**Background**

Public hospital groups move linen, meals and sterile goods along corridors that patients, visitors and beds also use. They will buy, by tender, a low self-driving transport robot that carries a load or a top module on a flat deck. Technical staff on site keep the fleet running, so a bid must show how the robot is charged, opened and repaired. This is a premium product: cost over its life weighs more than purchase price. About 1,200 are needed a year.

**Goals**

- Carry 250 kg, with the load's centre up to 350 mm above the deck and within 40 mm of the robot's middle lengthwise.
- Reach 1.8 m/s laden, and climb 5 % ramps.
- Brake laden from 1.8 m/s within 1.5 m, also down such a ramp.
- Cross sills 20 mm high.
- Run 13 hours on a charge, standing for about half of that time.
- Turn on the spot within a circle of 1.1 m.
- Let ward staff change the battery without tools.

**Constraints**

- Plan at most 900 x 650 mm, deck at most 340 mm high, mass with battery at most 110 kg.
- Dry indoor floors; protection IP21; personnel safety to ISO 3691-4, with people approaching from every side.
- Existing top modules fasten with four M8 screws on a pattern of 472 mm lengthwise by 294 mm across. They take power, stop signals and network through M12 plugs.
- Existing floor docks charge at 48 V and 35 A through two contacts under the robot, 76 mm apart across it.
- The maker builds small industrial vehicles. Assembly is by hand, and no tool may be bought for a large part unless two years' output pays it back.

The designer's answer:

**What the corridor asks of the wheels**

I plan with 347 kg laden: 250 kg of load and 97 kg of robot. A 5 % ramp takes 347 x 9.81 x 0.05 = 170 N, and rolling about 50 N more. On wheels of 200 mm that is 11 Nm each. Braking in 1.5 m down the ramp asks for 1.1 m/s² plus the slope, about 540 N.

The sill is the harder case. It must not lift a driven wheel, and a wheel pressed by springs alone grips no better when the load goes on.

**Choices weighed**

| Choice | Option | Outcome at the brief's limits |
|---|---|---|
| Suspension | Six wheels fixed to the frame | Front casters on a 20 mm sill leave the mid-length drive wheels 10 mm in the air |
| | Sprung drive wheels | Braking a 360 kg total on the ramp at friction 0.6 needs 940 N on them; of a bare 110 kg robot's 1,080 N that leaves only 35 N on each caster |
| | **Rocking bogies** | Running forward, the drive wheels take 117/267, or 44 %, of what rests on the pivots, so grip grows with load |
| Reduction | 5:1 | 1.7 Nm x 5 = 8.5 Nm, under the 11 Nm needed |
| | **15:1** | 23 Nm rated |
| Battery | Upright in the rear compartment | 8.5 litres on 204 x 300 mm stand 138 mm high and displace power board and safety controller |
| | **Flat under the deck** | 76 mm high, slides out to the rear |
| Frame | Die casting | The largest tool of all to pay back in two years, and the same faces still need milling |
| | Welded sheet | Posts, arches and twelve corner seats are welded on, then machined after they distort |
| | **Sand casting** | One piece, milled only where fits are close |

**Bogies on one shaft**

Each bogie carries a front caster 155 mm ahead of its pivot and a drive wheel 150 mm behind it. The frame stands on the pivots and on two rear casters. With the casters trailing, a drive wheel on a 20 mm sill tilts its bogie 20/267 = 4.3°, and the body leans 1° the other way: 5.3° of the 6.5° available. A front caster on the sill uses 3° of 5°. A rubber buffer in a slot of the traction weights ends the travel both ways.

One 25 mm shaft passes through both walls of the frame. With the robot standing laden, each bogie loads it with about 1.2 kN, 50 mm outside its seat: 60 Nm on 1,534 mm³, or 39 MPa.

**Drive and brakes**

| Per wheel | Needed | Given |
|---|---|---|
| Steady torque, 5 % ramp | 11 Nm | 1.7 x 15 x 0.92 = 23 Nm |
| Peak | | 4.5 x 15 x 0.92 = 62 Nm |
| Speed | 1.8 m/s | 2,865 / 15 = 191 rpm, 2.0 m/s |
| Holding on the ramp | 8.5 Nm | brake 2 x 15 = 30 Nm |

A bought planetary gearbox gives 5:1 and a spur pair of 18 and 54 teeth gives 3:1. At peak the teeth carry 62 / 0.0405 = 1.5 kN, about 220 MPa at the root of a 15 mm face. Whether hardened 42CrMo4 lasts at that, at the root and on the flanks, is still to be calculated. The pinion has an outer bearing of its own, so the mesh hardly bends the gearbox shaft. The wheel's double-row bearing sits within 2 mm of the tread's middle, so wheel load hardly tilts it.

Braking is held to 30 Nm a wheel: 600 N, or 1.73 m/s². Much harder braking would tip the body forward over its shaft. With the load at the brief's limit, 250 x 1.73 x 0.525 = 227 Nm tips it and the load's own weight holds with 250 x 9.81 x 0.11 = 270 Nm. On a deck raised to 340 mm, 250 x 1.73 x 0.565 = 244 Nm tips it: still less, and the body's own weight helps to hold. A lighter load can be braked harder: 100 kg at up to 600 / 197 = 3.05 m/s², which tips it with 160 Nm against 108. Whether the body's weight or slipping treads make up for that must be worked out before release. The spring brakes give the same 30 Nm without power.

**Stacking 300 mm**

The motors reach up to 150 mm and rise 11 mm with the bogies, under arches of 165 mm. The harness crosses above the arches. The battery tray lies at 211 mm, the battery ends at 290 mm and the 5 mm deck at 300 mm.

**Seeing people on every side**

One front scanner is blind to the rear, and a robot that spins sweeps its tail. Two scanners of 275° hang at opposite corners and look through a slot round the body. Two depth cameras in the nose see what stands above that plane. Eight proximity sensors watch the floor near the corners.

**Pieces**

| Pieces | Material | Process, and what it asks |
|---|---|---|
| Frame, scanner supports, corner arms | aluminium A356 | sand cast, milled; 8 mm frame walls, 1.2° draft |
| Bogie arms | ductile iron | sand cast, machined; their weight helps grip |
| Wheel rims, drive treads | A356, TPU | cast and turned; moulded over, with keying holes and edge steps |
| Gears, wheel shafts | 42CrMo4 | turned; gears hobbed and hardened; seats ground |
| Cross shaft, pivot bushes | hardened shaft steel, phosphor bronze | sawn and ground to length; turned |
| Caster forks, kingpins | S355 | laser cut and folded; turned; welded together |
| Caster cores and treads | PA6-GF30, TPU | moulded, one over the other |
| Covers, bumpers | PC-ABS | injection moulded; covers have 3 to 3.5 mm walls, thinner on slanted facets, and 0.6° draft |
| Deck, lids, gear covers | 6061-T6 | laser cut; deck and gear covers also milled |
| Tray, panels, socket plates | 5052-H32 | laser cut, folded where needed |
| Cover stays, sensor brackets | galvanised DX51D | laser cut, folded; no coating step |
| Traction weights | S235 | laser cut, five a side |

The covers need bosses, lamp windows and hidden fixings. Moulding forms these in one shot, and two years' 2,400 sets have to pay for the tools.

**Bought parts and wiring**

Gearmotors with brake and encoder, battery, scanners, cameras, controllers, contactors, computer and router are bought. The 48 V, 50 Ah battery feeds a fuse block at the rear. Two contactors in series cut the drives and a third cuts the brakes' feed. A fourth keeps the dock pads dead away from the dock. Motor cables pass the end wall through 25 mm holes with grommets and hang in slack loops to the bogies.

**Building and opening it**

Casters and bogies are built aside. The shaft goes through the frame, then the bogies slide on from each side. Most electronics drop in from above, followed by tray, corners, upper covers and deck. The lower covers go on after the deck.

To change the battery, staff press two buttons, pull off the rear cover, turn the lock, lower the lever and slide the battery out. Front and side covers each have two screws at the top and two ball studs at the foot. Two small deck lids open the module sockets. How staff change a bogie, a controller or a scanner isn't shown yet, and the bid needs those steps.

**Check against the brief**

- 250 kg: missed for now. The fork's weld is the weak spot, estimated at 300 MPa with impact at a laden sill, against 355. That is too close for a weld struck daily: the fork's crown must be thicker, sized for fatigue with one rear caster carrying both shares, and may cost height.
- Speed and ramp: met, 2.0 m/s and 23 Nm against 11.
- Braking: 1.3 m down the ramp by (600 - 170) / 347 = 1.24 m/s², once the brakes bite. The 0.19 m left pass in 0.1 s, so the delay of controls and brakes has to be added up. Braking also needs friction of up to about 0.6, so to be tested.
- Sills: bogie travel suffices and the lowest rigid part, the charging pads, is 27 mm up. From rest, a laden caster needs a push of 1.08 times its load, more than the treads may grip. It must arrive rolling, so after a stop at a sill the drive program must back it off by 300 mm for a run-up, or as far as the sill lets it; to be tested, also with the sill between front casters and drive wheels. These stand 267 mm apart and touch it 46 and 60 mm early, which leaves 161 mm less the sill's width.
- 13 hours: met by this sum with a new battery only, and still to be tested. Electronics, lights and contactors take about 70 W, and brake coils and converter losses add about 18 W. Driving laden half the time takes 50 x 1.8 / 2 = 45 W at the wheels, about 58 W from the battery. Thirteen hours at 146 W take 1,898 Wh. The battery has 13 x 10 cells of 5 Ah and 3.6 V: 2,340 Wh, or 16 hours, where 36 Ah would last only 11.5. Even in square stacks, 130 cells of 21 x 70 mm fill 4 of the case's 8.5 litres, so it needs no more height. The 442 Wh left over are the reserve for ageing, the bogie locks and a top module, and are to be checked against what these take; ageing alone may cost 19 %, which is all of it, and laden starts, at 562 J each, aren't in the sum. So the pack must get more cells, or be replaced before it has aged that far.
- Turning circle: met, 944 mm of 1,100.
- Size and mass: met as modelled, 800 x 580 mm of 900 x 650, deck at 300 mm, 97 kg. With thicker crowns and bogie locks, height and mass must be checked again against 340 mm and 110 kg.
- Battery change without tools: met. The battery weighs about 14.5 kg, so whether ward staff can handle it must be checked.
- Module pattern and M12 sockets: met, 472 x 294 mm and six sockets; a module's screws take the places of the deck's own four.
- Dock: contacts met, 76 mm apart; 35 A to be tested.
- IP21: to be tested.
- ISO 3691-4: missed for now, for want of the bogie locks and load sensing described below; the rest is to be tested.
- Cost over life and payback of the tools: not costed; both sums are due before any tool is ordered.

About 47 kg on the bare deck's front edge makes the body nod onto its buffers, so loads go on behind the shaft first. A mistake there can shed the load or trap a foot under the tail, so a lock must hold each bogie to the frame at standstill, at any angle and also when switched off. A locked body can't nod as a warning, so the robot must sense a load that would tip it, and stay put; this sensing and the lock's strength have to be worked out. On uneven floors one rear caster can carry its neighbour's share; this stays open until its wheel, bearings and carrier, as well as its fork, are sized for that. The foundry must still prove the bogie arms' pivot sleeves and the corner arms free of voids.

I have yet to put the thicker crowns, bogie locks and load sensing into the model that follows; all three hold up the model's release.

design.py (build123d, millimetres) builds the pieces and their assembly, and ends with product, the parts list, where each made piece names the folder of its shop programs. Its other words: bodies: what moves as one, the first standing still; joins: how the copies of a body hold; joints: a tree, each at 0 in the pose drawn; stops: copies that meet at the end of a range; couples: gears, screws, belts and cables; rolls: how it runs on the floor; cables: drawn only; order: each copy with the way it comes from, and how far; show: about six seconds of the product at work; along: threaded on before the wire is fixed; carries: the load of its use; yearly: how many are made in a year; spec: the ratings, loads, sizes and flows of such a product; drives: what moves each axis; tools: tool points with their payload. Part 1 of 5:

FILE: design.py
"""Low indoor transport robot for 250 kg: two driven wheels on rocking bogies, four casters and a flat deck.

The nose points to -y, the robot's left is +x, and the origin lies on the floor under the middle of the deck.
"""

from collections import namedtuple
from functools import cache
from math import acos, atan2, cos, degrees, radians, sin, sqrt, tan

from build123d import *


SIDES = (1, -1)  # left, right
UP, DOWN, LEFT, RIGHT, BACK, AHEAD = (0, 0, 1), (0, 0, -1), (1, 0, 0), (-1, 0, 0), (0, 1, 0), (0, -1, 0)
SITS = (Align.CENTER, Align.CENTER, Align.MIN)
HANGS = (Align.CENTER, Align.CENTER, Align.MAX)

# ---- Body
HALF_W, HALF_L, CORNER_R = 282, 392, 48
DECK_Z, DECK_T, DECK_CHAMFER = 300, 5, 0.8
FRAME_TOP = DECK_Z - DECK_T
BAND_Z, LEDGE_Z, SLOT_TOP, UPPER_Z = 128, 175, 214, 218  # lower band, scan slot, upper band
SHELL_TOP, CORNER_TOP = 293.5, 291.5
WALL, FACET_T, SEAM = 3, 3.5, 1
COVER_DRAFT, FLOOR_T = 0.6, 4
CREASE = 171  # this and the next are measured from the corner along a face
SCOOP_END, LAMP_AT, SHELL_SCREWS_AT = 78, 131, (66, 53)
END_RECESS, SIDE_RECESS = (4.5, 22, 1.1), (10, 12, 1.75)  # depth at the foot, depth at the top, run of the cheek per depth
SCOOP_Z, SCOOP_DEPTH, SCOOP_LAND = 253.5, 22, 2
SHELL_SCREW_Z = 284
LAMP_W, LAMP_H, LAMP_R, LAMP_Z, LAMP_PROUD = 42, 22, 6, 237, 2
LENS_T, LENS_FLANGE = 1.5, 2
BOSS_H, BOSS_D, BOSS_PILOT = 7, 6.4, 2.3  # for the small boards
LAMP_PITCH, LAMP_BOARD = 58, (68, 22)
# Each proximity sensor looks outward under the lower band, past the sweep of its caster
PROXIMITY_AT, PROXIMITY_AIM = (46, 130), 36  # from the corner on an end and on a side; degrees from the plumb line
PROXIMITY_BOARD, PROXIMITY_PITCH, PROXIMITY_OFF = (38, 16), 30, 4  # screws and sensor lie this far below the board's middle
BRACKET_T, BRACKET_DEPTH, BRACKET_Z, BRACKET_KNEE_Z, BRACKET_PITCH, BRACKET_REACH = 1.5, 16, 164, 146.5, 22, 6.5
COLLAR_IN, COLLAR_Z, COLLAR_LONG = 7, 210, 85
BUMPER_T, BUMPER_Z, BUMPER_TOP, BUMPER_WEB, BUMPER_NOSE = 8, 274, 296.5, 26, 10
BUMPER_PEG, BUMPER_PEG_R, BUMPER_PEG_ANGLE = (7, 6), 35, 25  # the hole and the length of each of a bumper's two pegs
LID = [(105, -197), (125, -218), (161, -218), (161, -118), (127, -80), (105, -80)]
LID_T, LID_GAP, LID_REBATE = 2, 0.4, 9
LID_SCREWS = [(110, -194), (155.5, -212.5), (156, -120), (110.5, -85.5)]
ANTENNA_AT, ANTENNA_H, GLAND_AT = (-121, -165), 115, (143, -150)
SMA_D, SMA_PITCH, SMA_HOLE = 6.35, 25.4 / 36, 6.5  # the antenna's RP-SMA bulkhead socket, 1/4-36 UNS, and its panel hole
STOP_BOX, STOP_BOX_AT, STOP_BOX_TURN = (80, 120, 62), (54, -49), -22
STOP_PITCH, STOP_TRAVEL = 56, 4

# ---- Nose and skirts: corners of the facets on the left half, as (across, depth from the face, height)
NOSE_PANEL, NOSE_SILL = (64, 45, LEDGE_Z), (38, 27, 88)
NOSE_BROW, NOSE_JAW = (87.5, 148), (83.5, 74)  # (across, height) on the cheek
NOSE_CHIN, NOSE_KEEL = (64, 57), (76, 23, 47)
SLOT_DEPTH, SLOT_CREASE, GUSSET_FOOT, GUSSET_TOP = 72, 94, 158, 119
COVER_SCREW_X, COVER_SCREW_Z, CUP_D, CUP_DEPTH = 104.5, 197, 17, 4
LIMITER, SHELL_LIMITER, LIMITER_LIP, LIMITER_PRESS = (9, 14), (6.5, 10), 0.6, 0.08  # sleeve and flange of the steel limiter under each screw that holds a cover or a shell
WINDOW_AT, WINDOW_L, WINDOW_W, WINDOW_LEAN = (63, 120), 82, 17, 14
SKIRT_TOP, SKIRT_FOOT, SKIRT_KNEE_Z = (200, 14, LEDGE_Z), (177, 20, 34), 90
SKIRT_HEEL, SKIRT_HIP = (191, 41, 34), (201, 35, 82)
WELL_DEPTH, WELL_HALF, SIDE_SLOT_DEPTH, SIDE_SLOT_FROM, SIDE_SLOT_TO = 48, 100, 78, 128, 235
SIDE_SCREW_Y, SIDE_INNER_DEPTH = 190, 102
SKIRT_RIBS, RIB_ROOT, SKIRT_RIB_H = (60, 170), 2.1, 10  # behind the side cover's skirt
# At its foot each lower cover has steel ball studs, which snap into rubber sockets on the frame
SIDE_STUD, NOSE_STUD, REAR_STUD = (170, 74), (32, 62), (62, 56)  # across and height
STUD_BOSS, STUD_COLLAR, STUD_NECK, STUD_BALL, STUD_REACH, STUD_SHANK = (8.4, 3.2, 12), (10, 3), 6.5, 8, 12, (4, 10)  # the boss's diameter, pilot hole and height; the ball's centre lies so far from it
CATCH_HOLE, CATCH_LIP, CATCH_WALL = 12, (16, 2), 7  # the rear sockets sit in cast walls of that thickness
STAY_T, STAY_W, STAY_STEP, STAY_EDGE, STAY_PITCH, NOSE_STAY_HALF = 3, 32, 17, 12, 16, 50
HATCH_Z, APRON_Z, LATCH_D, LATCH_CLIP, LATCH_PLAY = 207, 40, 9.5, (7, 14, 0.9), 0.3  # rear cover
HATCH_PLUG, HATCH_NOSE, HATCH_PLUG_Z, HATCH_PLUG_PITCH, HATCH_SOCKET = (18, 12, 9), (14, 8, 7), 53, 28, (20, 16, 18)
STRIP_HOLE, STRIP_HOLE_D = (56, 203.5), 4  # for the lead of the rear cover's strip

# ---- Sensors
SCANNER_X, SCANNER_Y, SCANNER_Z, SCANNER_H = 205, 315, 254, 80  # it hangs from its base
SCANNER_W, SCANNER_BODY_H, SCANNER_PITCH, SCANNER_NOTCH = 102, 32, 56, 46
CAMERA_L, CAMERA_W, CAMERA_PITCH, CAMERA_SET_BACK = 90, 25, 45, 6
BRUSH_W, BRUSH_Z, BRUSH_TOP, BRUSH_T, TUFTS = 145, 24, 40, 2, 29

# ---- Wheels and bogies
WHEEL_D, WHEEL_W, WHEEL_X, AXLE_Z, TREAD_T = 200, 38, 201.5, 100, 8
RIM_REBATE, TREAD_KEYS, TREAD_KEY = (2, 6), 12, (6, 3)  # depth and width of the step at each edge of the rim; diameter and depth of the holes that key the tread
PIVOT_Y, PIVOT_Z, PIVOT_D, BOGIE_SWING = -150, 125, 25, (-5, 6.5)  # caster up, drive wheel up
CASTER_X, CASTER_Y, CASTER_D, CASTER_W, TRAIL = 188, 305, 125, 32, 38
CASTER_TURN = round(degrees(atan2(CASTER_X, CASTER_Y)))
CASTER_CORE_D, CASTER_CORE_W, CASTER_HUB_D, SPACER_BORE, SPACER_D = 106, 26, 29, 8.2, 12
FORK_T, FORK_GAP, FORK_Z, FORK_BACK, FORK_FRONT, FORK_EYE = 5, 40, 126.5, -44, 22, 15
CROWN_NOTCH, WHEEL_PLAY, GUARD_PLAY = (-17, 16, 8), 0.25, 0.05  # the notch's end, half width and radius; then the room on each side of the wheel and of the fork
GUARD_T, GUARD_REACH, GUARD_Z, GUARD_TOP, GUARD_EYE = 2.5, 72, 39, 82, 18
SWIVEL_BEARING, WHEEL_BEARING, CASTER_BEARING, PINION_BEARING = (25, 47, 16), (25, 52, 20.6), (8, 22, 7), (20, 32, 7)  # 3005, 3205, 608, 61804
HEAD_Z, HEAD_TOP, ARM_HEAD_TOP, HEAD_R, HEAD_BORE = 132.5, 156, 152, 31, 41
SWIVEL_SEAT, WHEEL_SEAT, CASTER_SEAT = SWIVEL_BEARING[1] - 0.02, WHEEL_BEARING[1] - 0.01, CASTER_BEARING[1] - 0.08  # N7, M7, and tight in nylon
GUARD_SLEEVE_D, GUARD_SLEEVE_FLANGE, GUARD_SLEEVE_STEPS = 13, 16, (0.6, 1.4)
MODULE, GEAR_TEETH, PINION_TEETH, BACKLASH, PLANETARY = 1.5, 54, 18, 0.08, 5
MOTOR_Y = -MODULE * (GEAR_TEETH + PINION_TEETH) / 2
# Stations along the axle, from the middle of the robot
CASE_X, CASE_FLOOR_X, ARM_PARTING, CASE_BACK_X, BOSS_X, FLANGE_X = 144, 171, 174, 178, 210, 222
GEAR_X, GEAR_W, GEAR_RECESS, PINION_X, PINION_W = 150, 15, 5, 148, 17
PINION_SEAT, PINION_POCKET, PINION_BOSS = PINION_BEARING[1] - 0.01, (28, 183), (43, 188)  # M7; then diameter and station
GEAR_COVER_T, GEARBOX_L, MOTOR_L, BRAKE_L, ENCODER_L = 8, 35, 58, 24, 10
GEARBOX_D, GEARBOX_PILOT, GEARBOX_PCD, OUTPUT_D, MOTOR_D, BRAKE_D, ENCODER_D = 70, 40, 52, 12, 100, 80, 50
CASE_R, CASE_NOSE_R, CHAMBER_R, CHAMBER_NOSE_R, BOSS_R = 59, 42, 46, 22, 40
CASE_SCREWS, CASE_DOWELS = [(37, 37), (37, -37), (-47, 37.5), (-47, -37.5)], [(52.5, 0), (-86, 0)]
GEAR_SEAT_D, GEAR_HUB_D, FLANGE_D, FLANGE_T, WHEEL_PILOT, WHEEL_PCD, WHEEL_SCREWS, DISC_T = 22, 32, 54, 7, 25, 41, 6, 7
RING_T, RING_BORE, RING_PCD = 3, 45, 67
SLEEVE_X, SLEEVE_END_X, SLEEVE_R, BUSH_D, BUSH_L, BUSH_FLANGE_D, BUSH_FLANGE_T = 159, 215, 23, 30, 22, 38, 2
PAD_X, END_PLAY, END_WASHER_D, END_WASHER_T = SLEEVE_X - BUSH_FLANGE_T, 0.6, 36, 4
SHAFT_HALF = SLEEVE_END_X + BUSH_FLANGE_T + END_PLAY
SET_SCREW_X, DIMPLE = 128, (6, 2)  # diameter and depth, for the dog of an ISO 4028 M8
SHAFT_SEAT, SHAFT_RELIEF_D = (119, 137), 26  # each seat's ends; outside them the holes are relieved, so that one reamer reaches through both
BUFFER_Y, BUFFER_Z, BUFFER_D, BUFFER_TUBE_D, BUFFER_PLAY, STOP_PAD_X, STOP_PAD_HALF = 100, 103, 32, 20, 3, 122, 14
TAIL_X, TAIL_SCREWS, WEIGHT_T, WEIGHTS, WEIGHT_END, WEIGHT_H = 164, [(58, 44), (58, -44)], 6, 5, 140, 112
BUFFER_L = TAIL_X - STOP_PAD_X

# ---- Frame
CAST_WALL, CAST_DRAFT, STOCK = 8, 1.2, 2
PARTING_Z, SHELF_Z, SHELF_TOP, BELT_Z = 226, 223, 229, 205
FLOOR_Z, FRONT_FLOOR_Z = 34, 54
POST_X, POST_Y, POST_D = 147, 236, 28
END_WALL_Y, FRONT_WALL_X, REAR_WALL_X, BAY_X, TROUGH_X, NOSE_BAY_X = -200, 172, 140, 153, 114, 103
STEP_Y, STEP_END_Y, NOTCH_W = -102, -70, 26
SHELF_X, SHELF_RIBS_Y = 252, (-162, -15, 135)
END_SHELF_Y, FRONT_FACE_Y, TAIL_Y = -283, -310, 352
ARCH_Y, ARCH_HALF, ARCH_TOP, ARCH_R = -46, 72, 165, 35  # the arch's corners clear the motor's tail from buffer to buffer
RECESS_R, RECESS_WAIST, RECESS_CROWN = 116, (113, 75), (74, 141)
LUG_Z, LUG_TOP, LUG_X, LUG_Y, BEAM_X, EYE_X, EYE_D = 146, 171, 135, 370, 150, 134, 16
EYE_T = 12  # each lug is cored out up to the wall of its eye
EAR_X, EAR_T, EAR_FLAT_Z = (84, 126), 14, 185  # both faces of the rear ears are milled down to this height
SEAT_U, SEAT_PITCH, SEAT_D, HEEL = -73, 34, 16, (-110, 15)  # along and across the corner's diagonal, from the scanner's axis
SEAT_BUSH = (6.2, 8, 10)  # two hollow dowels aim each scanner support
FLOOR_CLAMPS, SHELF_CLAMPS = [(60, 42), (48, 282)], [(190, -212), (190, 212)]  # the casting is screwed down by these to be milled
HEAD_LEG, HEAD_BAND, CORNER_HEAD_Z, CORNER_HEAD_TOP = 74, 17, 276, 292
CASTER_PAD, CARRIER_X, CARRIER_BOLTS = 45, 116, [(126, CASTER_Y + d) for d in (-24, 24)]
RIB_X, TRAY_Z = 82, 211
TRAY_SCREWS = [(RIB_X, -92), (RIB_X, -3), (92, 205), (91, 303)]

# ---- Battery and electrics
BATTERY, BATTERY_Y = (204, 546, 76), 85
TRAY_T, TRAY_EDGE, TRAY_END_Y = 3, 29, 326
FLARE, FLARE_L, TONGUE_HALF, WING_H = 30, 12, 58, 16  # the tray's mouth: a tongue and two wings lead the battery in
BATTERY_KEY, KEY_GROOVE = (70, 316), (15, 9)  # a screw's head in the tray lets the battery in one way round only
PLUG, PLUG_Y, PLUG_IN, PLUG_FLOAT = (50, 22), 255, 12, 4
LEVER_Y, LEVER_Z, LEVER_SWING, LEVER_FLOOR, LEVER_END_Y, LEVER_NOSE, LEVER_T = 120, 193, 10, 159, 318, 45, 2
LEVER_GAP, BOLT_Y, BOLT_W, BOLT_IN = 0.5, 262, 22, 8  # two bolts on the lever lock the battery in its tray
HANGER_HALF, HANGER_T, HANGER_Z, HANGER_Y = 50, 3, 165, (105, 290)
HANGER_SCREWS = [(s * 30, y) for s in SIDES for y in (120, 220)]
LOCK_X, LOCK_Z, LOCK_D, LOCK_FLATS, LOCK_REACH, TONGUE = 26, 181, 16, 14, 16, (28, 12, 3)
PLATE_T, HANDLE_PITCH, HANDLE_H, HANDLE_D = 3, 96, 28, 8
PLATE_SCREWS, PLATE_BOSS_TOP = [(63, 60), (118, 181)], 66
COMPUTER, COMPUTER_Z, VESA = (115, 115, 48), 218, 75
SPEAKER_W, SPEAKER_Z = 44, 127
BOARD_T, BOARD_BOSS = 1.6, 8
POWER_BOARD, POWER_SCREWS, POWER_Y = (170, 130), [(x, y) for x in (-79, 0, 79) for y in (-59, 59)], 112
CONVERTER, CONVERTER_H, CONVERTER_AT, CONVERTER_LAND, THERMAL_PAD = (61, 58), 13, (-38, -22), 1.5, (60, 38, 2)  # it hangs under the power board, and stands on four lands of the frame's floor
BRICK_PITCH, BRICK_PINS = (50.8, 48.26), (17.78, 7.62)  # half-brick pattern: its four holes, and in line with them two rows of pins, so far from the middle
CARRIER_BOARD, CARRIER_SCREWS, CARRIER_BOARD_AT = (88, 80), [(39, 35), (-39, 35), (0, -36)], (47, 137)
SAFETY, SAFETY_Y, SAFETY_PORT = (90, 84, 70), 248, -32
PANEL_Y, PANEL_HALF, PANEL_TOP, PANEL_HANDLE_Z, CHARGE_SOCKET_Z = 322, 58, 124, 68, 100
FUSE_BLOCK, FUSE_BLOCK_AT, FUSE_BLOCK_PITCH, FUSE_NECK = (36, 40, 12), (70, 150), 48, (26, 30, 9)  # on a wing of the rear panel; its leads leave by the neck
FUSE, MINI_FUSE, FUSE_PITCH, FUSE_IN, FUSE_GRIP = (14, 12, 16), (11, 4, 16), (16, 17), 8, 0.06
RESISTOR, RESISTOR_AT, RESISTOR_PITCH, RESISTOR_Z = (44, 60, 26), (-201, -112), 72, 231  # on a milled pad of the right shelf
CONTACTOR, CONTACTOR_X, CONTACTORS_Y, CONTACTOR_PITCH = (38, 44, 46), 203, (-45, 30, 105, -120), 56  # brakes, drives twice, charging pads
ROUTER, ROUTER_AT = (74, 100, 28), (-184, 60)
SOCKET_X, SOCKET_Y, SOCKET_Z, SOCKET_PITCH, SOCKET_BOSS_X, SOCKET_BOSS_PITCH = 140, -150, 220, 26, 154, 66
SOCKET_H, SOCKET_FLOOR, STOP_PLUG = 14, 5, (18, 52)  # a field-wired M12 plug, from the floor of its socket
PAD_HOLDER, PAD_HOLDER_Y, PAD, PAD_PITCH, PAD_STUDS, PAD_SLEEVE_D = (116, 76, 23), -243, (30, 66, 4), 76, 40, 7
PANEL_BUTTONS, BUTTON_Z, KEY_Z, BRAKE_SWITCH_AT = (17, 45, 73), 262, 237, 76
CABLE_HOLE_D, LEAD_HOLE_D, GROMMET_LIP = 25, 16, 2.5
MOTOR_HOLE, FEED_HOLE, SIDE_HOLE, SHELF_HOLE_X = (53, 80), (55, 194), (162, 190), 164


# ================================================================ Shared features
PITCH = {3: 0.5, 4: 0.7, 5: 0.8, 6: 1, 8: 1.25, 10: 1.5}
CLEARANCE = {3: 3.4, 4: 4.5, 5: 5.5, 6: 6.6, 8: 9}
TAP_DRILL = {3: 2.5, 4: 3.3, 5: 4.2, 6: 5, 8: 6.8, 10: 8.5}
CLINCH_HOLE = 5.4
Drilling = namedtuple("Drilling", "at along d depth tap tap_depth pitch sink ream", defaults=(0, 0, 0, 0, 0))


def tapped(at, along, size, length):
    """A thread of that length, drilled three pitches deeper."""
    return Drilling(at, along, TAP_DRILL[size], length + 3 * PITCH[size], size, length, PITCH[size])


def through(at, along, size, thickness, pitch=None):
    """A thread through a wall; the tap runs on past it."""
    pitch, d = (pitch, size - pitch) if pitch else (PITCH[size], TAP_DRILL[size])
    return Drilling(at, along, d, thickness + 2.5 * pitch, size, thickness + 2.2 * pitch, pitch)


def clear(at, along, size, depth, sunk=False):
    """A clearance hole, countersunk for ISO 10642 if asked."""
    return Drilling(at, along, CLEARANCE[size], depth, sink=2.24 * size * sunk)


def clinched(at, along, thickness):
    """The hole of an M4 self-clinching nut, which sits on the sheet's far side."""
    return Drilling(at, along, CLINCH_HOLE, thickness)


def reamed(at, along, d, depth, sink=0):
    return Drilling(at, along, round(d - 0.3, 1) if d < 13 else round(d) - 0.25, depth + 1, tap_depth=depth, sink=sink, ream=d)


def facing(at, way, x_dir=None):
    """A place whose z axis points that way."""
    return Plane(at, x_dir=x_dir, z_dir=way).location


def over(hole, grip=0):
    """The place of a screw that goes into this hole through a piece of that thickness."""
    return facing(Vector(hole.at) - Vector(hole.along) * grip, -Vector(hole.along))


def behind(hole):
    """The place of a nut at the far end of this hole."""
    return facing(Vector(hole.at) + Vector(hole.along) * hole.depth, hole.along)


def outline(points, plane=Plane.XY, radius=0):
    """A polygon; a third number at a corner is its own radius."""
    clockwise = sum(a[0] * b[1] - b[0] * a[1] for a, b in zip(points, [*points[1:], points[0]])) < 0
    with BuildSketch(plane) as sketch:
        Polygon(*[p[:2] for p in points][::-1 if clockwise else 1], align=None)
        for p in points:
            if r := p[2] if len(p) > 2 else radius:
                fillet(sketch.vertices().sort_by_distance((*p[:2], 0))[0], r)
    return sketch.sketch


def both(half):
    """A half outline and its mirror image about x = 0."""
    return [*half, *[(-p[0], *p[1:]) for p in reversed(half)]]


def slab(sketch, way, length, draft=0):
    """A sketch extruded one way, narrowing by the draft."""
    face = sketch.face()
    place = facing(face.center(), face.normal_at())
    with BuildPart() as part:
        extrude(face.moved(place.inverse()), amount=length, taper=draft)
        if face.normal_at().dot(Vector(way)) < 0:
            mirror(about=Plane.XY, mode=Mode.REPLACE)
    return place * part.part


def prism(points, z0, z1, radius=0, draft=0):
    """A polygon drawn at z0 and extruded up or down to z1."""
    return slab(outline(points, Plane.XY.offset(z0), radius), UP if z1 > z0 else DOWN, abs(z1 - z0), draft)


def inset(points, by):
    """An anticlockwise polygon moved inward."""
    moved = []
    for a, p, b in zip([points[-1], *points], points, [*points[1:], points[0]]):
        n, m = (Vector(u[1] - v[1], v[0] - u[0]).normalized() for u, v in ((a, p), (p, b)))
        shift = (n + m) * (by / (1 + n.dot(m)))
        moved.append((p[0] + shift.X, p[1] + shift.Y, *p[2:]))
    return moved


def corners(x0, x1, y0, y1):
    return [(x0, y0), (x1, y0), (x1, y1), (x0, y1)]


def block(x0, x1, y0, y1, z0, z1, radius=0, draft=0):
    return prism(corners(x0, x1, y0, y1), z0, z1, radius, draft)


def centred(size, radius=0):
    """A block about z, from z = 0 up or down."""
    return block(-size[0] / 2, size[0] / 2, -size[1] / 2, size[1] / 2, 0, size[2], radius)


def turned(profile):
    """A (radius, z) profile revolved about z."""
    with BuildPart() as part:
        revolve(outline(profile, Plane.XZ), Axis.Z)
    return part.part


def rod(at, way, d, length, draft=0):
    """A cylinder, or a cone that narrows by the draft, from a point along a direction."""
    return facing(at, way) * turned([(0, 0), (d / 2, 0), (d / 2 - length * tan(radians(draft)), length), (0, length)])


def drillings(holes):
    """What the drills, taps, reamers and countersinks take away."""
    cuts = []
    for h in holes:
        r, mouth = h.d / 2, (h.tap or h.ream or h.d) / 2
        profile = [(0, 0), (h.sink / 2, 0), (mouth, h.sink / 2 - mouth)] if h.sink else [(0, 0), (mouth, 0)]
        profile += [(mouth, h.tap_depth), (r, h.tap_depth)] * (mouth > r)
        cuts.append(facing(h.at, h.along) * turned([*profile, (r, h.depth), (0, h.depth + r / tan(radians(59)))]))
    return cuts


def mirrored(points):
    """Each point on the left, then on the right."""
    return [(s * p[0], *p[1:]) for s in SIDES for p in points]


def grid(across, along, x=0, y=0):
    return [(x + i * across / 2, y + j * along / 2) for i in SIDES for j in SIDES]


def polar(radius, angle, x=0, y=0):
    return x + radius * cos(radians(angle)), y + radius * sin(radians(angle))


def belt_outline(circles, plane=Plane.XY):
    """The outline round two circles (x, y, radius), joined by their tangents."""
    (x0, y0, r0), (x1, y1, r1) = circles
    way, open_by = degrees(atan2(y1 - y0, x1 - x0)), degrees(acos((r0 - r1) / sqrt((x1 - x0) ** 2 + (y1 - y0) ** 2)))
    with BuildSketch(plane) as sketch:
        with BuildLine():
            first = ThreePointArc(*[polar(r0, way + a, x0, y0) for a in (open_by, 180, -open_by)])
            second = ThreePointArc(*[polar(r1, way + a, x1, y1) for a in (-open_by, 0, open_by)])
            Line(first @ 1, second @ 0)
            Line(second @ 1, first @ 0)
        make_face()
    return sketch.sketch


def fold(thickness, angle, root, length):
    """The section of a sheet that comes along x and folds toward +y; the origin is the corner of its hollow side."""
    tip = polar(length, angle)
    return [(-root, 0), (0, 0, thickness), tip, polar(thickness, angle - 90, *tip), (thickness * tan(radians(angle / 2)), -thickness, 2 * thickness), (-root, -thickness)]


# ================================================================ Covers
# Each cover is drawn as if it faced -y, and is drawn from its mould along y. "side" picks the long face.
def extent(side):
    """How far the face stands from the middle, and how far its corners do."""
    return (HALF_W, HALF_L) if side else (HALF_L, HALF_W)


def on_face(side, across, depth, z):
    return Vector(across, depth - extent(side)[0], z)


def band(side, depth, z0, z1):
    face, corner = extent(side)
    return block(depth - corner, corner - depth, depth - face, face - depth, z0, z1, CORNER_R - depth)


def drafted_plane(side, z, way):
    """A level that falls (way -1) or rises (way 1) from the face toward the inside."""
    return Plane(on_face(side, 0, 0, z), x_dir=LEFT, z_dir=(0, -way * sin(radians(COVER_DRAFT)), cos(radians(COVER_DRAFT))))


def recess_outline(side, z, wall=0):
    """The sunken middle of the upper band at that height."""
    (face, corner), (foot, top, run) = extent(side), SIDE_RECESS if side else END_RECESS
    depth = foot + (top - foot) * (z - UPPER_Z) / (SHELL_TOP - UPPER_Z)
    return both([(corner - CREASE + 5 * run, wall - face - 5), (corner - CREASE - depth * run, wall - face + depth)])


def scoop(side, way, wall):
    face, corner = extent(side)
    sections = []
    for depth in (-1, SCOOP_DEPTH + wall):
        lean, foot = depth * tan(radians(2)), SCOOP_Z + depth - wall * sqrt(2)
        x0, x1 = corner - CREASE + SCOOP_LAND - wall + lean, corner - SCOOP_END + wall - lean
        sections.append(outline(corners(way * x0, way * x1, foot, DECK_Z), Plane.XZ.offset(face - depth)))
    with BuildPart() as part:
        loft(sections)
    return part.part


def upper_body(side, wall, floor, hatch=False):
    with BuildPart() as part:
        add(band(side, wall, floor - 12, FRAME_TOP + wall))
        split(bisect_by=drafted_plane(side, floor + FLOOR_T, -1) if wall else drafted_plane(side, floor, -1 if hatch else 1), keep=Keep.TOP)
        loft([outline(recess_outline(side, z, wall * 1.1), Plane.XY.offset(z)) for z in (floor - 3, DECK_Z)], mode=Mode.SUBTRACT)
        if not hatch:
            add([scoop(side, way, wall) for way in SIDES], mode=Mode.SUBTRACT)
    return part.part


def share(side, z0, z1, inner=()):
    """The part of the plan that belongs to an end cover or to a side cover; the seams lie where the corners' arcs end."""
    face, corner = extent(side)
    if side:
        end = corner - CORNER_R
        half = [(end, -face - 1), (end, WALL - face), (end - 22, SIDE_INNER_DEPTH - face), (SIDE_SLOT_TO + 15, SIDE_INNER_DEPTH - face)]
    else:
        half = [(corner + 1, -face - 1), (corner + 1, CORNER_R - SEAM - face), (corner - WALL - 1, CORNER_R - SEAM - face), (GUSSET_FOOT, SLOT_DEPTH + SEAM - face)]
    return prism(both([*half, *[(x, depth - face) for x, depth in inner]]), z0, z1)


def scanner_notch(side, z0, z1):
    x, y = (-SCANNER_Y, -SCANNER_X) if side else (SCANNER_X, -SCANNER_Y)
    with BuildPart() as part:
        extrude(belt_outline([(x, y, SCANNER_NOTCH), (x, y + 60, SCANNER_NOTCH + 2)], Plane.XY.offset(z0)), amount=z1 - z0, dir=UP)
    return part.part


def board_bosses(side, at, z, pitch):
    """Where the two screws of a small board stand, at each end of a face."""
    return [on_face(side, way * (extent(side)[1] - at) + d * pitch / 2, WALL, z) for way in SIDES for d in SIDES]


def boss(at, high=BOSS_H):
    return facing(at, BACK) * turned([(BOSS_PILOT / 2, 0), (BOSS_D / 2, 0), (BOSS_D / 2 - high / 70, high), (BOSS_PILOT / 2 + high / 110, high)])


def stud_boss(end, root):
    """It stands from within the wall, so far behind its end."""
    outside, pilot, high = STUD_BOSS
    return facing(end, AHEAD) * turned([(pilot / 2, 0), (outside / 2, 0), (outside / 2 + root / 70, root), (0, root), (0, high - 1), (pilot / 2 - high / 110, high - 1)])


def bracket_bosses(side):
    return board_bosses(side, PROXIMITY_AT[side], BRACKET_Z, BRACKET_PITCH)


def shell_screws(side):
    return [on_face(side, way * (extent(side)[1] - at), 0, SHELL_SCREW_Z) for way in SIDES for at in SHELL_SCREWS_AT[:2 - side]]


@cache
def upper_shell(side):
    """The upper band of one face: sunken middle, finger scoops, lamp windows, and the floor over the scan slot."""
    face, corner = extent(side)
    with BuildPart() as part:
        add(upper_body(side, 0, UPPER_Z))
        add(upper_body(side, WALL, UPPER_Z), mode=Mode.SUBTRACT)
        add(collar(side))
        add(share(side, COLLAR_Z, SHELL_TOP, [(SIDE_SLOT_TO, WELL_DEPTH + 8)] * side), mode=Mode.INTERSECT)
        add([drafted_plane(side, CORNER_TOP, -1).location * block(way * (corner - CREASE - 0.5), way * (corner + 2), -2, face, 0, 10) for way in SIDES], mode=Mode.SUBTRACT)
        add(scanner_notch(side, COLLAR_Z - 1, UPPER_Z + FLOOR_T + 1), mode=Mode.SUBTRACT)
        with BuildSketch(Plane.XZ.offset(face)):
            with Locations([(way * (corner - LAMP_AT), LAMP_Z) for way in SIDES]):
                RectangleRounded(LAMP_W + 0.6, LAMP_H + 0.6, LAMP_R + 0.2)
        extrude(amount=-WALL, mode=Mode.SUBTRACT)
        add([boss(at) for at in board_bosses(side, LAMP_AT, LAMP_Z, LAMP_PITCH)])
        add([rod(at, BACK, SHELL_LIMITER[0] - LIMITER_PRESS, WALL) for at in shell_screws(side)], mode=Mode.SUBTRACT)
    return part.part


def collar(side):
    """A low rib under the floor that shades the scanner."""
    face, corner = extent(side)
    way = -1 if side else 1
    with BuildPart() as part:
        add(band(side, 0, UPPER_Z - 1, UPPER_Z + 1))
        split(bisect_by=drafted_plane(side, UPPER_Z, -1), keep=Keep.TOP)
        add(band(side, COLLAR_IN, COLLAR_Z, UPPER_Z + 1))
        add(band(side, COLLAR_IN + WALL - 1, COLLAR_Z, UPPER_Z + 1), mode=Mode.SUBTRACT)
        add(block(way * (corner - COLLAR_LONG), way * corner, -face, CORNER_R - face, COLLAR_Z, UPPER_Z + 1), mode=Mode.INTERSECT)
    return part.part


def make_front_shell():
    return upper_shell(False)


def make_side_shell():
    return upper_shell(True)


def rear_corner(way):
    with BuildPart() as part:
        add(upper_shell(False))
        seam = [(HALF_W - CREASE + 0.5, -HALF_L - 1), (HALF_W + 1, -HALF_L - 1), (HALF_W + 1, 80 - HALF_L), (HALF_W - CREASE + 1.5, 80 - HALF_L)]
        add(prism([(way * x, y) for x, y in seam], COLLAR_Z - 1, DECK_Z), mode=Mode.INTERSECT)
    return part.part


def make_scanner_corner():
    return rear_corner(1)


def on_corner(angle, z):
    """A point on the control corner's arc, and the way into it."""
    return (*polar(CORNER_R, 180 + angle, CORNER_R - HALF_W, CORNER_R - HALF_L), z), (*polar(1, angle), 0)


BUTTON_HOLES = [Drilling(*on_corner(a, BUTTON_Z), 12.2, 8) for a in PANEL_BUTTONS]
SWITCH_HOLES = [Drilling(*on_corner(45, KEY_Z), 16.25, 8), Drilling((BRAKE_SWITCH_AT - HALF_W, -HALF_L, LAMP_Z), BACK, 16.25, 8)]


def make_control_corner():
    with BuildPart() as part:
        add(rear_corner(-1))
        add(drillings(BUTTON_HOLES + SWITCH_HOLES), mode=Mode.SUBTRACT)
    return part.part


def facets(left, across):
    """Flat facets given a wall toward the inside: those of the left half are mirrored, the others run across the middle."""
    flip = lambda p: Vector(-p.X, p.Y, p.Z)
    rings = [*left, *[[flip(p) for p in ring] for ring in left], *[[*ring, *[flip(p) for p in reversed(ring)]] for ring in across]]
    return [Solid.extrude(Face(Wire.make_polygon(ring)), (0, FACET_T, 0)) for ring in rings]


def lower_band(side, cheek, inner):
    """The lower band's two wings with the ledge over them. cheek: where the sunken middle begins; inner: the ledge's inner edge."""
    face, corner = extent(side)
    crease = corner - CREASE
    with BuildPart() as part:
        add(band(side, 0, BAND_Z - 1, LEDGE_Z + 5))
        split(bisect_by=drafted_plane(side, LEDGE_Z + 0.5, 1), keep=Keep.BOTTOM)
        split(bisect_by=drafted_plane(side, BAND_Z, 1), keep=Keep.TOP)
        with BuildPart(mode=Mode.SUBTRACT):
            add([band(side, WALL, BAND_Z, LEDGE_Z + 5), block(-crease, crease, -face, 0, BAND_Z, LEDGE_Z + 5)])
            split(bisect_by=drafted_plane(side, LEDGE_Z + 0.5 - WALL, 1), keep=Keep.BOTTOM)
        add(prism(both([(crease, -face - 1), (crease, -face), (cheek[0], cheek[1] - face)]), BAND_Z, LEDGE_Z + 5), mode=Mode.SUBTRACT)
        add(share(side, BAND_Z, LEDGE_Z + 5, inner), mode=Mode.INTERSECT)
        add(scanner_notch(side, LEDGE_Z - 5, LEDGE_Z + 5), mode=Mode.SUBTRACT)
        add([boss(at, BRACKET_DEPTH - WALL) & band(side, WALL - 1, BAND_Z, LEDGE_Z) for at in bracket_bosses(side)])
    return part.part.solids()


def cups(points, hole):
    """Sunken seats for the cover's screws: what is added behind the wall, and what is taken out of it."""
    added = [rod(p + Vector(0, 1, 0), BACK, CUP_D + 2 * WALL - 1, CUP_DEPTH + WALL - 1, 3) for p in points]
    return added, [cut for p in points for cut in (rod(p, BACK, CUP_D, CUP_DEPTH, 3), rod(p, BACK, hole, CUP_DEPTH + WALL))]


def on_cheek(across, z):
    crease = HALF_W - CREASE
    return on_face(False, across, NOSE_PANEL[1] * (crease - across) / (crease - NOSE_PANEL[0]), z)


PANEL_TOP_CORNER, SILL, KEEL = (on_face(False, *p) for p in (NOSE_PANEL, NOSE_SILL, NOSE_KEEL))
BROW, JAW = on_cheek(*NOSE_BROW), on_cheek(*NOSE_JAW)
EYE_WAY = (SILL - PANEL_TOP_CORNER).cross(BROW - PANEL_TOP_CORNER).normalized()  # the left camera looks inward and up


def on_eye_facet(x, z):
    p = PANEL_TOP_CORNER
    return Vector(x, p.Y - (EYE_WAY.X * (x - p.X) + EYE_WAY.Z * (z - p.Z)) / EYE_WAY.Y, z)


CHIN = on_eye_facet(*NOSE_CHIN)
END_CUPS = [on_face(False, s * COVER_SCREW_X, SLOT_DEPTH, COVER_SCREW_Z) for s in SIDES]
HATCH_BOSSES = [Vector(s * HATCH_PLUG_PITCH / 2, JAW.Y + FACET_T, HATCH_PLUG_Z) for s in SIDES]
SIDE_CUPS = [on_face(True, s * SIDE_SCREW_Y, SIDE_SLOT_DEPTH, COVER_SCREW_Z) for s in SIDES]


def skirt_depth(z):
    return SKIRT_TOP[1] + (SKIRT_FOOT[1] - SKIRT_TOP[1]) * (LEDGE_Z - z) / (LEDGE_Z - SKIRT_FOOT[2])


# The ends of the studs' bosses
STUD_BEHIND = FACET_T + STUD_BOSS[2]
SIDE_STUDS = [on_face(True, s * SIDE_STUD[0], round(skirt_depth(SIDE_STUD[1]) + STUD_BEHIND), SIDE_STUD[1]) for s in SIDES]
NOSE_STUDS = [Vector(s * NOSE_STUD[0], round(SILL.Y + (CHIN.Y - SILL.Y) * (SILL.Z - NOSE_STUD[1]) / (SILL.Z - CHIN.Z) + STUD_BEHIND), NOSE_STUD[1]) for s in SIDES]
REAR_STUDS = [Vector(s * REAR_STUD[0], round(JAW.Y + STUD_BEHIND), REAR_STUD[1]) for s in SIDES]


def end_cover(left, across, top, hole):
    """What front and rear cover share: the band, its cheeks, and the wall at the back of the scan slot."""
    at, (x, depth, _) = lambda *p: on_face(False, *p), NOSE_PANEL
    crease, behind = HALF_W - CREASE, SLOT_DEPTH + FACET_T
    cheek = [at(crease, 0, LEDGE_Z), at(crease, 0, BAND_Z), JAW, *left[0], PANEL_TOP_CORNER]
    slant = [PANEL_TOP_CORNER, at(SLOT_CREASE, SLOT_DEPTH, LEDGE_Z), at(SLOT_CREASE, SLOT_DEPTH, top), at(x, depth, top)]
    gusset = [slant[1], at(GUSSET_FOOT, SLOT_DEPTH, LEDGE_Z), at(GUSSET_FOOT, SLOT_DEPTH, LEDGE_Z + 3), at(GUSSET_TOP, SLOT_DEPTH, top), slant[2]]
    added, taken = cups(END_CUPS, hole)
    with BuildPart() as part:
        add(lower_band(False, NOSE_PANEL, [(GUSSET_FOOT, behind), (SLOT_CREASE, behind), (x, depth + FACET_T)]))
        add(facets([cheek, slant, gusset, *left[1:]], [[PANEL_TOP_CORNER, slant[3]], *across]) + added)
        add(taken, mode=Mode.SUBTRACT)
    return part.part


def make_front_cover():
    left = [[BROW], [PANEL_TOP_CORNER, BROW, CHIN, SILL], [BROW, JAW, CHIN], [JAW, KEEL, CHIN]]
    with BuildPart() as part:
        add(end_cover(left, [[PANEL_TOP_CORNER, SILL], [SILL, CHIN], [CHIN, KEEL]], SLOT_TOP, LIMITER[0] - LIMITER_PRESS))
        with BuildPart():
            add([stud_boss(end, STUD_BEHIND + 2) for end in NOSE_STUDS])
            split(bisect_by=Plane(SILL + Vector(0, FACET_T / 2, 0), z_dir=(CHIN - SILL).cross(Vector(RIGHT))), keep=Keep.TOP)
        with BuildSketch(Plane.XZ.offset(HALF_L)):
            for s in SIDES:
                with Locations((s * WINDOW_AT[0], WINDOW_AT[1])):
                    SlotOverall(WINDOW_L, WINDOW_W, rotation=90 - s * WINDOW_LEAN)
        extrude(amount=-SLOT_DEPTH, taper=-0.6, mode=Mode.SUBTRACT)
    return part.part


def make_rear_cover():
    """Band, apron and battery hatch in one; two ball studs hold its foot, and two push-button latches its top"""
    knee, foot = Vector(NOSE_PANEL[0], JAW.Y, JAW.Z), Vector(KEEL.X, JAW.Y, APRON_Z)
    hatch = HALF_W - CREASE - 0.5
    with BuildPart() as part:
        add(end_cover([[], [PANEL_TOP_CORNER, JAW, knee]], [[PANEL_TOP_CORNER, knee], [JAW, foot]], HATCH_Z + 2, LATCH_D + 0.3))
        with BuildPart():
            add(upper_body(False, 0, HATCH_Z, True))
            add(upper_body(False, WALL, HATCH_Z, True), mode=Mode.SUBTRACT)
            add(prism(both([(hatch - 0.2, -HALF_L - 1), (hatch + 0.6, SLOT_DEPTH + 1 - HALF_L), (SLOT_CREASE, SLOT_DEPTH + 1 - HALF_L), (NOSE_PANEL[0], NOSE_PANEL[1] + 1 - HALF_L)]), HATCH_Z - 2, SHELL_TOP), mode=Mode.INTERSECT)
        add([boss(at) for at in HATCH_BOSSES] + [stud_boss(end, STUD_BOSS[2] + 1) for end in REAR_STUDS])
        add(rod(on_face(False, STRIP_HOLE[0], NOSE_PANEL[1], STRIP_HOLE[1]), BACK, STRIP_HOLE_D, FACET_T), mode=Mode.SUBTRACT)
    return part.part


def skirt_stiffeners():
    """A flange from heel to heel, and ribs from there up to the ledge"""
    (foot, near, z), (heel, far, _), within = SKIRT_FOOT, SKIRT_HEEL, FACET_T / 2 - HALF_W
    low, high, lean = z + 2, LEDGE_Z - 1, tan(radians(COVER_DRAFT))
    with BuildPart() as part:
        section = [(near + within, z + 0.5), (far + within, z + 0.5 + (far - near) * lean), (far + within, z + 0.5 + WALL - (far - near) * lean), (near + within, z + 0.5 + WALL)]
        extrude(outline(section, Plane.YZ), amount=heel + 1, both=True)
        add(prism(both([(foot + 0.5, near + within), (heel + 0.5, far + within)]), z, z + 2 * WALL), mode=Mode.INTERSECT)
        way, root, tip = Vector(0, skirt_depth(high) - skirt_depth(low), high - low), skirt_depth(low) + within, RIB_ROOT / 2 - SKIRT_RIB_H * lean
        for x, _ in mirrored([(x, 0) for x in SKIRT_RIBS]):
            rib = [(x + across, y) for across, y in both([(RIB_ROOT / 2, root), (tip, root + FACET_T / 2 + SKIRT_RIB_H)])]
            extrude(outline(rib, Plane.XY.offset(low)), amount=way.length, dir=way)
    return part.part


def make_side_cover():
    at = lambda *p: on_face(True, *p)
    crease, (top_y, top_depth, _), knee_depth = HALF_L - CREASE, SKIRT_TOP, skirt_depth(SKIRT_KNEE_Z)
    knee = at(crease - (crease - top_y) * knee_depth / top_depth, knee_depth, SKIRT_KNEE_Z)
    top, foot, heel, hip, edge = at(*SKIRT_TOP), at(*SKIRT_FOOT), at(*SKIRT_HEEL), at(*SKIRT_HIP), at(crease, 0, BAND_Z)
    slot = [(WELL_HALF, WELL_DEPTH), (SIDE_SLOT_FROM, SIDE_SLOT_DEPTH), (SIDE_SLOT_TO, SIDE_SLOT_DEPTH)]
    walls = [[at(*a, LEDGE_Z), at(*b, LEDGE_Z), at(*b, SLOT_TOP), at(*a, SLOT_TOP)] for a, b in zip(slot, slot[1:])]
    added, taken = cups(SIDE_CUPS, LIMITER[0] - LIMITER_PRESS)
    with BuildPart() as part:
        add(lower_band(True, SKIRT_TOP, [(y, depth + FACET_T) for y, depth in reversed(slot)]))
        add(facets([[at(crease, 0, LEDGE_Z), edge, knee, top], [knee, foot, heel], [knee, heel, hip], [knee, hip, edge], *walls], [[top, knee, foot], [walls[0][0], walls[0][3]]]) + added)
        add(skirt_stiffeners())
        add(taken + [rod(end, AHEAD, STUD_BOSS[0] - 1, STUD_BOSS[2] - 1) for end in SIDE_STUDS], mode=Mode.SUBTRACT)
        add([stud_boss(end, STUD_BOSS[2] + 1.5) for end in SIDE_STUDS])
    return part.part

@cache
def limiter(size, sleeve, flange):
    """Its sleeve takes the screw's load, and its flange holds the cover."""
    bore = CLEARANCE[size] / 2
    return turned([(bore, 0), (sleeve / 2, 0), (sleeve / 2, WALL), (flange / 2, WALL), (flange / 2, WALL + LIMITER_LIP), (bore, WALL + LIMITER_LIP)])


def make_ball_stud():
    """z = 0 lies on its boss, in which it forms its own thread."""
    (d, length), (flats, collar) = STUD_SHANK, STUD_COLLAR
    with BuildPart() as part:
        with BuildSketch():
            RegularPolygon(flats / 2, 6, major_radius=False)
        extrude(amount=collar)
        add(turned([(0, -length), (0.3 * d, -length), (d / 2, d / 2 - length), (d / 2, 1), (STUD_NECK / 2, 1), (STUD_NECK / 2, STUD_REACH), (0, STUD_REACH)]))
        with Locations((0, 0, STUD_REACH)):
            Sphere(STUD_BALL / 2)
    return part.part


@cache
def ball_socket(wall):
    """z = 0 lies on its wall. A stud's collar bears on its lip, and the ball stands behind its throat."""
    (lip, thick), body, throat = CATCH_LIP, CATCH_HOLE / 2 + 0.1, STUD_NECK / 2
    shoulder = thick + STUD_COLLAR[1] - STUD_REACH + sqrt((STUD_BALL / 2) ** 2 - throat ** 2)
    return turned([(throat, thick - 1), (throat + 1, thick), (lip / 2, thick), (lip / 2, 0), (body, 0), (body, -wall), (body + 0.8, -wall), (body - 0.4, -wall - 3), (STUD_BALL / 2 + 0.2, -wall - 3),
                   (STUD_BALL / 2 + 0.2, shoulder - 1), (throat, shoulder)])


# The stays carry the sockets, and stand on z = 0. Those of the side covers stand on walls that lean by the casting's draft
CATCH_OFF, STAY_WAY = STUD_COLLAR[1] + CATCH_LIP[1], Vector(cos(radians(CAST_DRAFT)), 0, -sin(radians(CAST_DRAFT)))
STAY_SEATS = [Vector(-SIDE_STUDS[0].Y - CATCH_OFF, j * SIDE_STUD[0], SIDE_STUD[1]) for j in (-1, 1)]  # front left, rear left
STAY_REACH = [(seat - Vector(wall, 0, PARTING_Z)).dot(STAY_WAY) for seat, wall in zip(STAY_SEATS, (BAY_X, TROUGH_X))]
STAY_SCREWS = [(2 * STAY_STEP, s * STAY_PITCH / 2) for s in SIDES]
STAY_PLACES = [facing((s * at.X, at.Y, at.Z), (s * STAY_WAY.X, 0, STAY_WAY.Z), BACK) for at in (seat - STAY_WAY * reach for seat, reach in zip(STAY_SEATS, STAY_REACH)) for s in SIDES]
NOSE_STAY_PLACE = facing((0, FRONT_FACE_Y - PLATE_T - BRUSH_T, NOSE_STUD[1]), AHEAD, LEFT)
NOSE_STAY_REACH = NOSE_STAY_PLACE.position.Y - NOSE_STUDS[0].Y - CATCH_OFF


def side_stay(reach):
    t, web, toe = STAY_T, STAY_STEP, STAY_SCREWS[0][0] + 9
    section = [(web, 0, 2 * t), (toe, 0), (toe, t), (web + t, t, t), (web + t, reach, 2 * t), (-STAY_EDGE, reach), (-STAY_EDGE, reach - t), (web, reach - t, t)]
    with BuildPart() as part:
        extrude(outline(section, Plane.XZ), amount=STAY_W / 2, both=True)
        add([rod((0, 0, reach), DOWN, CATCH_HOLE, t), *[rod((*p, 0), UP, CLEARANCE[5], t) for p in STAY_SCREWS]], mode=Mode.SUBTRACT)
    return part.part


def make_front_stay():
    return side_stay(STAY_REACH[0])


def make_rear_stay():
    return side_stay(STAY_REACH[1])


def make_nose_stay():
    """A hat section, which shares the brush's two screws."""
    t, web, reach, (x, z) = STAY_T, NOSE_STAY_HALF, NOSE_STAY_REACH, PLATE_SCREWS[0]
    with BuildPart() as part:
        extrude(outline(both([(web, reach, 2 * t), (web, t, t), (x + 9, t), (x + 9, 0), (web - t, 0, 2 * t), (web - t, reach - t, t)]), Plane.XZ), amount=STAY_EDGE, both=True)
        add([cut for s in SIDES for cut in (rod((s * NOSE_STUD[0], 0, reach), DOWN, CATCH_HOLE, t), rod((s * x, z - NOSE_STUD[1], 0), UP, CLEARANCE[5], t))], mode=Mode.SUBTRACT)
    return part.part


# A proximity board lies under the two ears of its bracket, with its sensor side outward. The bracket's origin is its knee, with y inward.
SENSOR_PLACE = facing((0, *polar(BRACKET_REACH - PROXIMITY_OFF, -PROXIMITY_AIM)), (0, *polar(1, -90 - PROXIMITY_AIM)), RIGHT)
SENSOR_SCREWS = mirrored([(PROXIMITY_PITCH / 2, PROXIMITY_OFF)])
SENSOR_THREADS = [through((SENSOR_PLACE * Pos(*p)).position, (0, *polar(1, 90 - PROXIMITY_AIM)), 3, BRACKET_T) for p in SENSOR_SCREWS]


def make_sensor_bracket(holes=True):
    t, bend, half, screws = BRACKET_T, 90 - PROXIMITY_AIM, PROXIMITY_BOARD[0] / 2, BRACKET_Z - BRACKET_KNEE_Z
    corner, window = t * tan(radians(bend / 2)), PROXIMITY_PITCH / 2 - 4
    with BuildPart() as part:
        extrude(outline(fold(t, bend, screws + 5 - corner, BRACKET_REACH + 4 - corner), Plane((0, t, corner), x_dir=DOWN, z_dir=LEFT)), amount=half, both=True)
        add(slab(outline(corners(-window, window, -20, screws - 5), Plane.XZ, 2), BACK, 20), mode=Mode.SUBTRACT)
        add([rod((s * BRACKET_PITCH / 2, 0, screws), BACK, CLEARANCE[3], t) for s in SIDES] + drillings(SENSOR_THREADS * holes), mode=Mode.SUBTRACT)
    return part.part


def make_lamp_lens():
    """It is pushed into its window from inside, and the lamp board holds it there. z = 0 is the cover's face."""
    with BuildPart() as part:
        with BuildSketch(Plane.XY.offset(-WALL)):
            RectangleRounded(LAMP_W + 0.2, LAMP_H + 0.2, LAMP_R)
        extrude(amount=WALL + LAMP_PROUD, taper=1)
        fillet(part.edges().group_by(Axis.Z)[-1], 1)
        with BuildSketch(Plane.XY.offset(-WALL - BOSS_H)):
            RectangleRounded(LAMP_W + 2 * LENS_FLANGE - 1, LAMP_H + 2 * LENS_FLANGE - 1, LAMP_R + 1)
        extrude(amount=BOSS_H, taper=1)
        with BuildSketch(Plane.XY.offset(-WALL - BOSS_H)):
            RectangleRounded(LAMP_W - 2 * LENS_T + 0.6, LAMP_H - 2 * LENS_T + 0.6, LAMP_R - 1)
        extrude(amount=BOSS_H + WALL + LAMP_PROUD - LENS_T, taper=1, mode=Mode.SUBTRACT)
    return part.part


# Bumpers, corner arms and scanner supports are drawn about the centre of their corner's arc, in the quarter x > 0, y > 0.
def quarter(radius, leg, inner=None, nose=0):
    """A corner's arc with a straight leg at each end; inner: where the band ends on the inside."""
    back = CORNER_R - leg
    if inner is None:
        return [(back, back), (radius, back), (radius, radius, radius), (back, radius)]
    return [(inner, back), (radius - nose, back), *[(radius, back + nose * BUMPER_NOSE / BUMPER_T)] * (nose > 0), (radius, radius, radius),
            *[(back + nose * BUMPER_NOSE / BUMPER_T, radius)] * (nose > 0), (back, radius - nose), (back, inner), (inner, inner, inner)]


BUMPER_PEGS = [polar(BUMPER_PEG_R, 45 + s * BUMPER_PEG_ANGLE) for s in SIDES]


def make_bumper():
    """Two hollow pegs stand in the corner's head, and the deck shuts its web in."""
    outer, leg, (hole, long) = CORNER_R + BUMPER_T, CREASE - 0.5, BUMPER_PEG
    with BuildPart() as part:
        add(prism(quarter(outer, leg, CORNER_R - BUMPER_WEB, BUMPER_T - 1), BUMPER_Z, BUMPER_TOP, draft=1))
        rim = part.faces().sort_by(Axis.Z)[-1].edges().filter_by(lambda e: max(e.center().X, e.center().Y) > outer - 1 or e.center().length > outer - 1 and min(e.center().X, e.center().Y) > 0)
        fillet(rim, 4)
        add(prism(quarter(CORNER_R + 0.3, leg + 5), BUMPER_Z - 1, CORNER_HEAD_TOP, draft=0.6), mode=Mode.SUBTRACT)
        add(prism(quarter(outer - WALL, leg - WALL - 1, CORNER_R - 2, BUMPER_T - WALL - 1), BUMPER_Z, CORNER_HEAD_TOP, draft=1), mode=Mode.SUBTRACT)
        add(block(-leg, CORNER_R + 0.5, -leg, CORNER_R + 0.5, DECK_Z, FRAME_TOP, CORNER_R + 0.5, 2), mode=Mode.SUBTRACT)
        for p in BUMPER_PEGS:
            add(Pos(*p, CORNER_HEAD_TOP) * turned([(0, 0), (hole / 2 - 0.1, 0), (hole / 2 - 0.2, 0.6 - long), (hole / 2 - 0.8, -long), (0, -long)]))
            add(rod((*p, FRAME_TOP), DOWN, hole - 4, WALL + long - 2, 1), mode=Mode.SUBTRACT)
    return part.part


# ================================================================ Deck
def lid_outline(s, inward, plane):
    with BuildSketch(plane) as sketch:
        add(outline([(s * x, y) for x, y in LID]))
        offset(amount=-inward, kind=Kind.INTERSECTION)
        fillet(sketch.vertices(), 5 - min(inward, 1))
    return sketch.sketch


DECK_HOLES = [clear((x, y, DECK_T), DOWN, 8, DECK_T, True) for x, y in grid(2 * POST_X, 2 * POST_Y)]
LID_THREADS = [through((x, y, DECK_T - LID_T), DOWN, 3, DECK_T - LID_T) for x, y in mirrored(LID_SCREWS)]


def deck_blank():
    (_, end, end_run), (_, side, side_run) = END_RECESS, SIDE_RECESS
    x, y = HALF_W - CREASE, HALF_L - CREASE
    quadrant = [(x - end * end_run, HALF_L - end, 3), (x, HALF_L, 3), (HALF_W, HALF_L, CORNER_R), (HALF_W, y, 3), (HALF_W - side, y - side * side_run, 3)]
    with BuildPart() as part:
        extrude(outline(both([*quadrant, *[(x, -y, r) for x, y, r in reversed(quadrant)]])), amount=DECK_T, dir=UP)
        for s in SIDES:
            extrude(lid_outline(s, LID_REBATE, Plane.XY), amount=DECK_T, dir=UP, mode=Mode.SUBTRACT)
    return part.part


def make_deck():
    with BuildPart() as part:
        add(deck_blank())
        chamfer(part.faces().sort_by(Axis.Z)[-1].outer_wire().edges(), DECK_CHAMFER)
        for s in SIDES:
            extrude(lid_outline(s, 0, Plane.XY.offset(DECK_T)), amount=LID_T, dir=DOWN, mode=Mode.SUBTRACT)
        add(drillings(DECK_HOLES + LID_THREADS), mode=Mode.SUBTRACT)
    return part.part


def lid_holes(s):
    """Four screws, and the hole for the stop cable's M10 gland (left) or for the antenna's RP-SMA bulkhead socket (right)."""
    fitting = Drilling((*GLAND_AT, LID_T), DOWN, 10.2, LID_T) if s > 0 else Drilling((*ANTENNA_AT, LID_T), DOWN, SMA_HOLE, LID_T)
    return [*[clear((s * x, y, LID_T), DOWN, 3, LID_T, True) for x, y in LID_SCREWS], fitting]


def lid(s, holes=True):
    with BuildPart() as part:
        extrude(lid_outline(s, LID_GAP, Plane.XY), amount=LID_T, dir=UP)
        if holes:
            add(drillings(lid_holes(s)), mode=Mode.SUBTRACT)
    return part.part


def make_left_lid():
    return lid(1)


def make_right_lid():
    return lid(-1)


# ================================================================ Standard parts
def threaded_shank(d, length):
    return [(0, -length), (0.4 * d, -length), (d / 2, 0.1 * d - length)]


def screw(profile, key, depth):
    with BuildPart() as part:
        add(turned(profile))
        with BuildSketch(Plane.XY.offset(profile[-1][1])):
            RegularPolygon(key / 2, 6, major_radius=False)
        extrude(amount=-depth, mode=Mode.SUBTRACT)
    return part.part


@cache
def cap_screw(d, length):
    head, key = {3: (5.5, 2.5), 4: (7, 3), 5: (8.5, 4), 6: (10, 5), 8: (13, 6), 10: (16, 8)}[d]
    return screw([*threaded_shank(d, length), (d / 2, 0), (head / 2, 0), (head / 2, 0.9 * d), (head / 2 - 0.1 * d, d), (0, d)], key, d / 2)


@cache
def button_screw(d, length):
    head, key, high = {3: (5.7, 2, 1.65), 4: (7.6, 2.5, 2.2), 5: (9.5, 3, 2.75), 6: (10.5, 4, 3.3), 8: (14, 5, 4.4)}[d]
    dome = [(head / 2, 0.15 * high), (0.45 * head, 0.45 * high), (0.36 * head, 0.8 * high), (0.62 * key, high), (0, high)]
    return screw([*threaded_shank(d, length), (d / 2, 0), (head / 2, 0), *dome], key, 0.6 * high)


@cache
def sunk_screw(d, length):
    return screw([*threaded_shank(d, length), (d / 2, -0.62 * d), (1.12 * d, 0), (0, 0)], {3: 2, 4: 2.5, 5: 3, 8: 5}[d], 0.44 * d)


@cache
def hex_bolt(d, length, flats, high):
    with BuildPart() as part:
        with BuildSketch():
            RegularPolygon(flats / 2, 6, major_radius=False)
        extrude(amount=high)
        add(turned([(0, 0), (flats, 0), (flats, high - flats / 2 * tan(radians(30))), (flats / 2 - 0.2, high), (0, high)]), mode=Mode.INTERSECT)
        add(turned([*threaded_shank(d, length), (d / 2, 0), (0, 0)]))
    return part.part


def make_set_screw():
    return screw([(0, -16), (2.75, -16), (2.75, -12), (4, -11), (4, 0), (0, 0)], 4, 4.5)


@cache
def tapping_screw(d, length):
    head, high = {3: (5.7, 2.5), 4.2: (8, 3.1)}[d]
    with BuildPart() as part:
        add(turned([(0, -length), (0.1 * d, -length), (d / 2, 0.8 * d - length), (d / 2, 0), (head / 2, 0), (head / 2, 0.58 * high), (head / 3, high), (0, high)]))
        with Locations((0, 0, high)):
            Box(d, 0.2 * d, high / 2, align=HANGS, mode=Mode.SUBTRACT)
            Box(0.2 * d, d, high / 2, align=HANGS, mode=Mode.SUBTRACT)
    return part.part


@cache
def make_clinch_nut():
    return turned([(2, -0.9), (CLINCH_HOLE / 2, -0.9), (CLINCH_HOLE / 2, 0), (3.95, 0), (3.95, 2), (2, 2)])


@cache
def grommet(hole, length):
    """A rubber sleeve that is pushed into a cable hole; z = 0 is the back of its lip."""
    bore, body, lip = hole / 2 - 1.5, hole / 2 + 0.2, hole / 2 + GROMMET_LIP
    return turned([(bore, 1.5), (lip, 1.5), (lip, 0), (body, 0), (body, 1 - length), (body - 0.7, -length), (bore, -length)])


@cache
def ring(bore, outside, width):
    return turned(corners(bore / 2, outside / 2, 0, width))
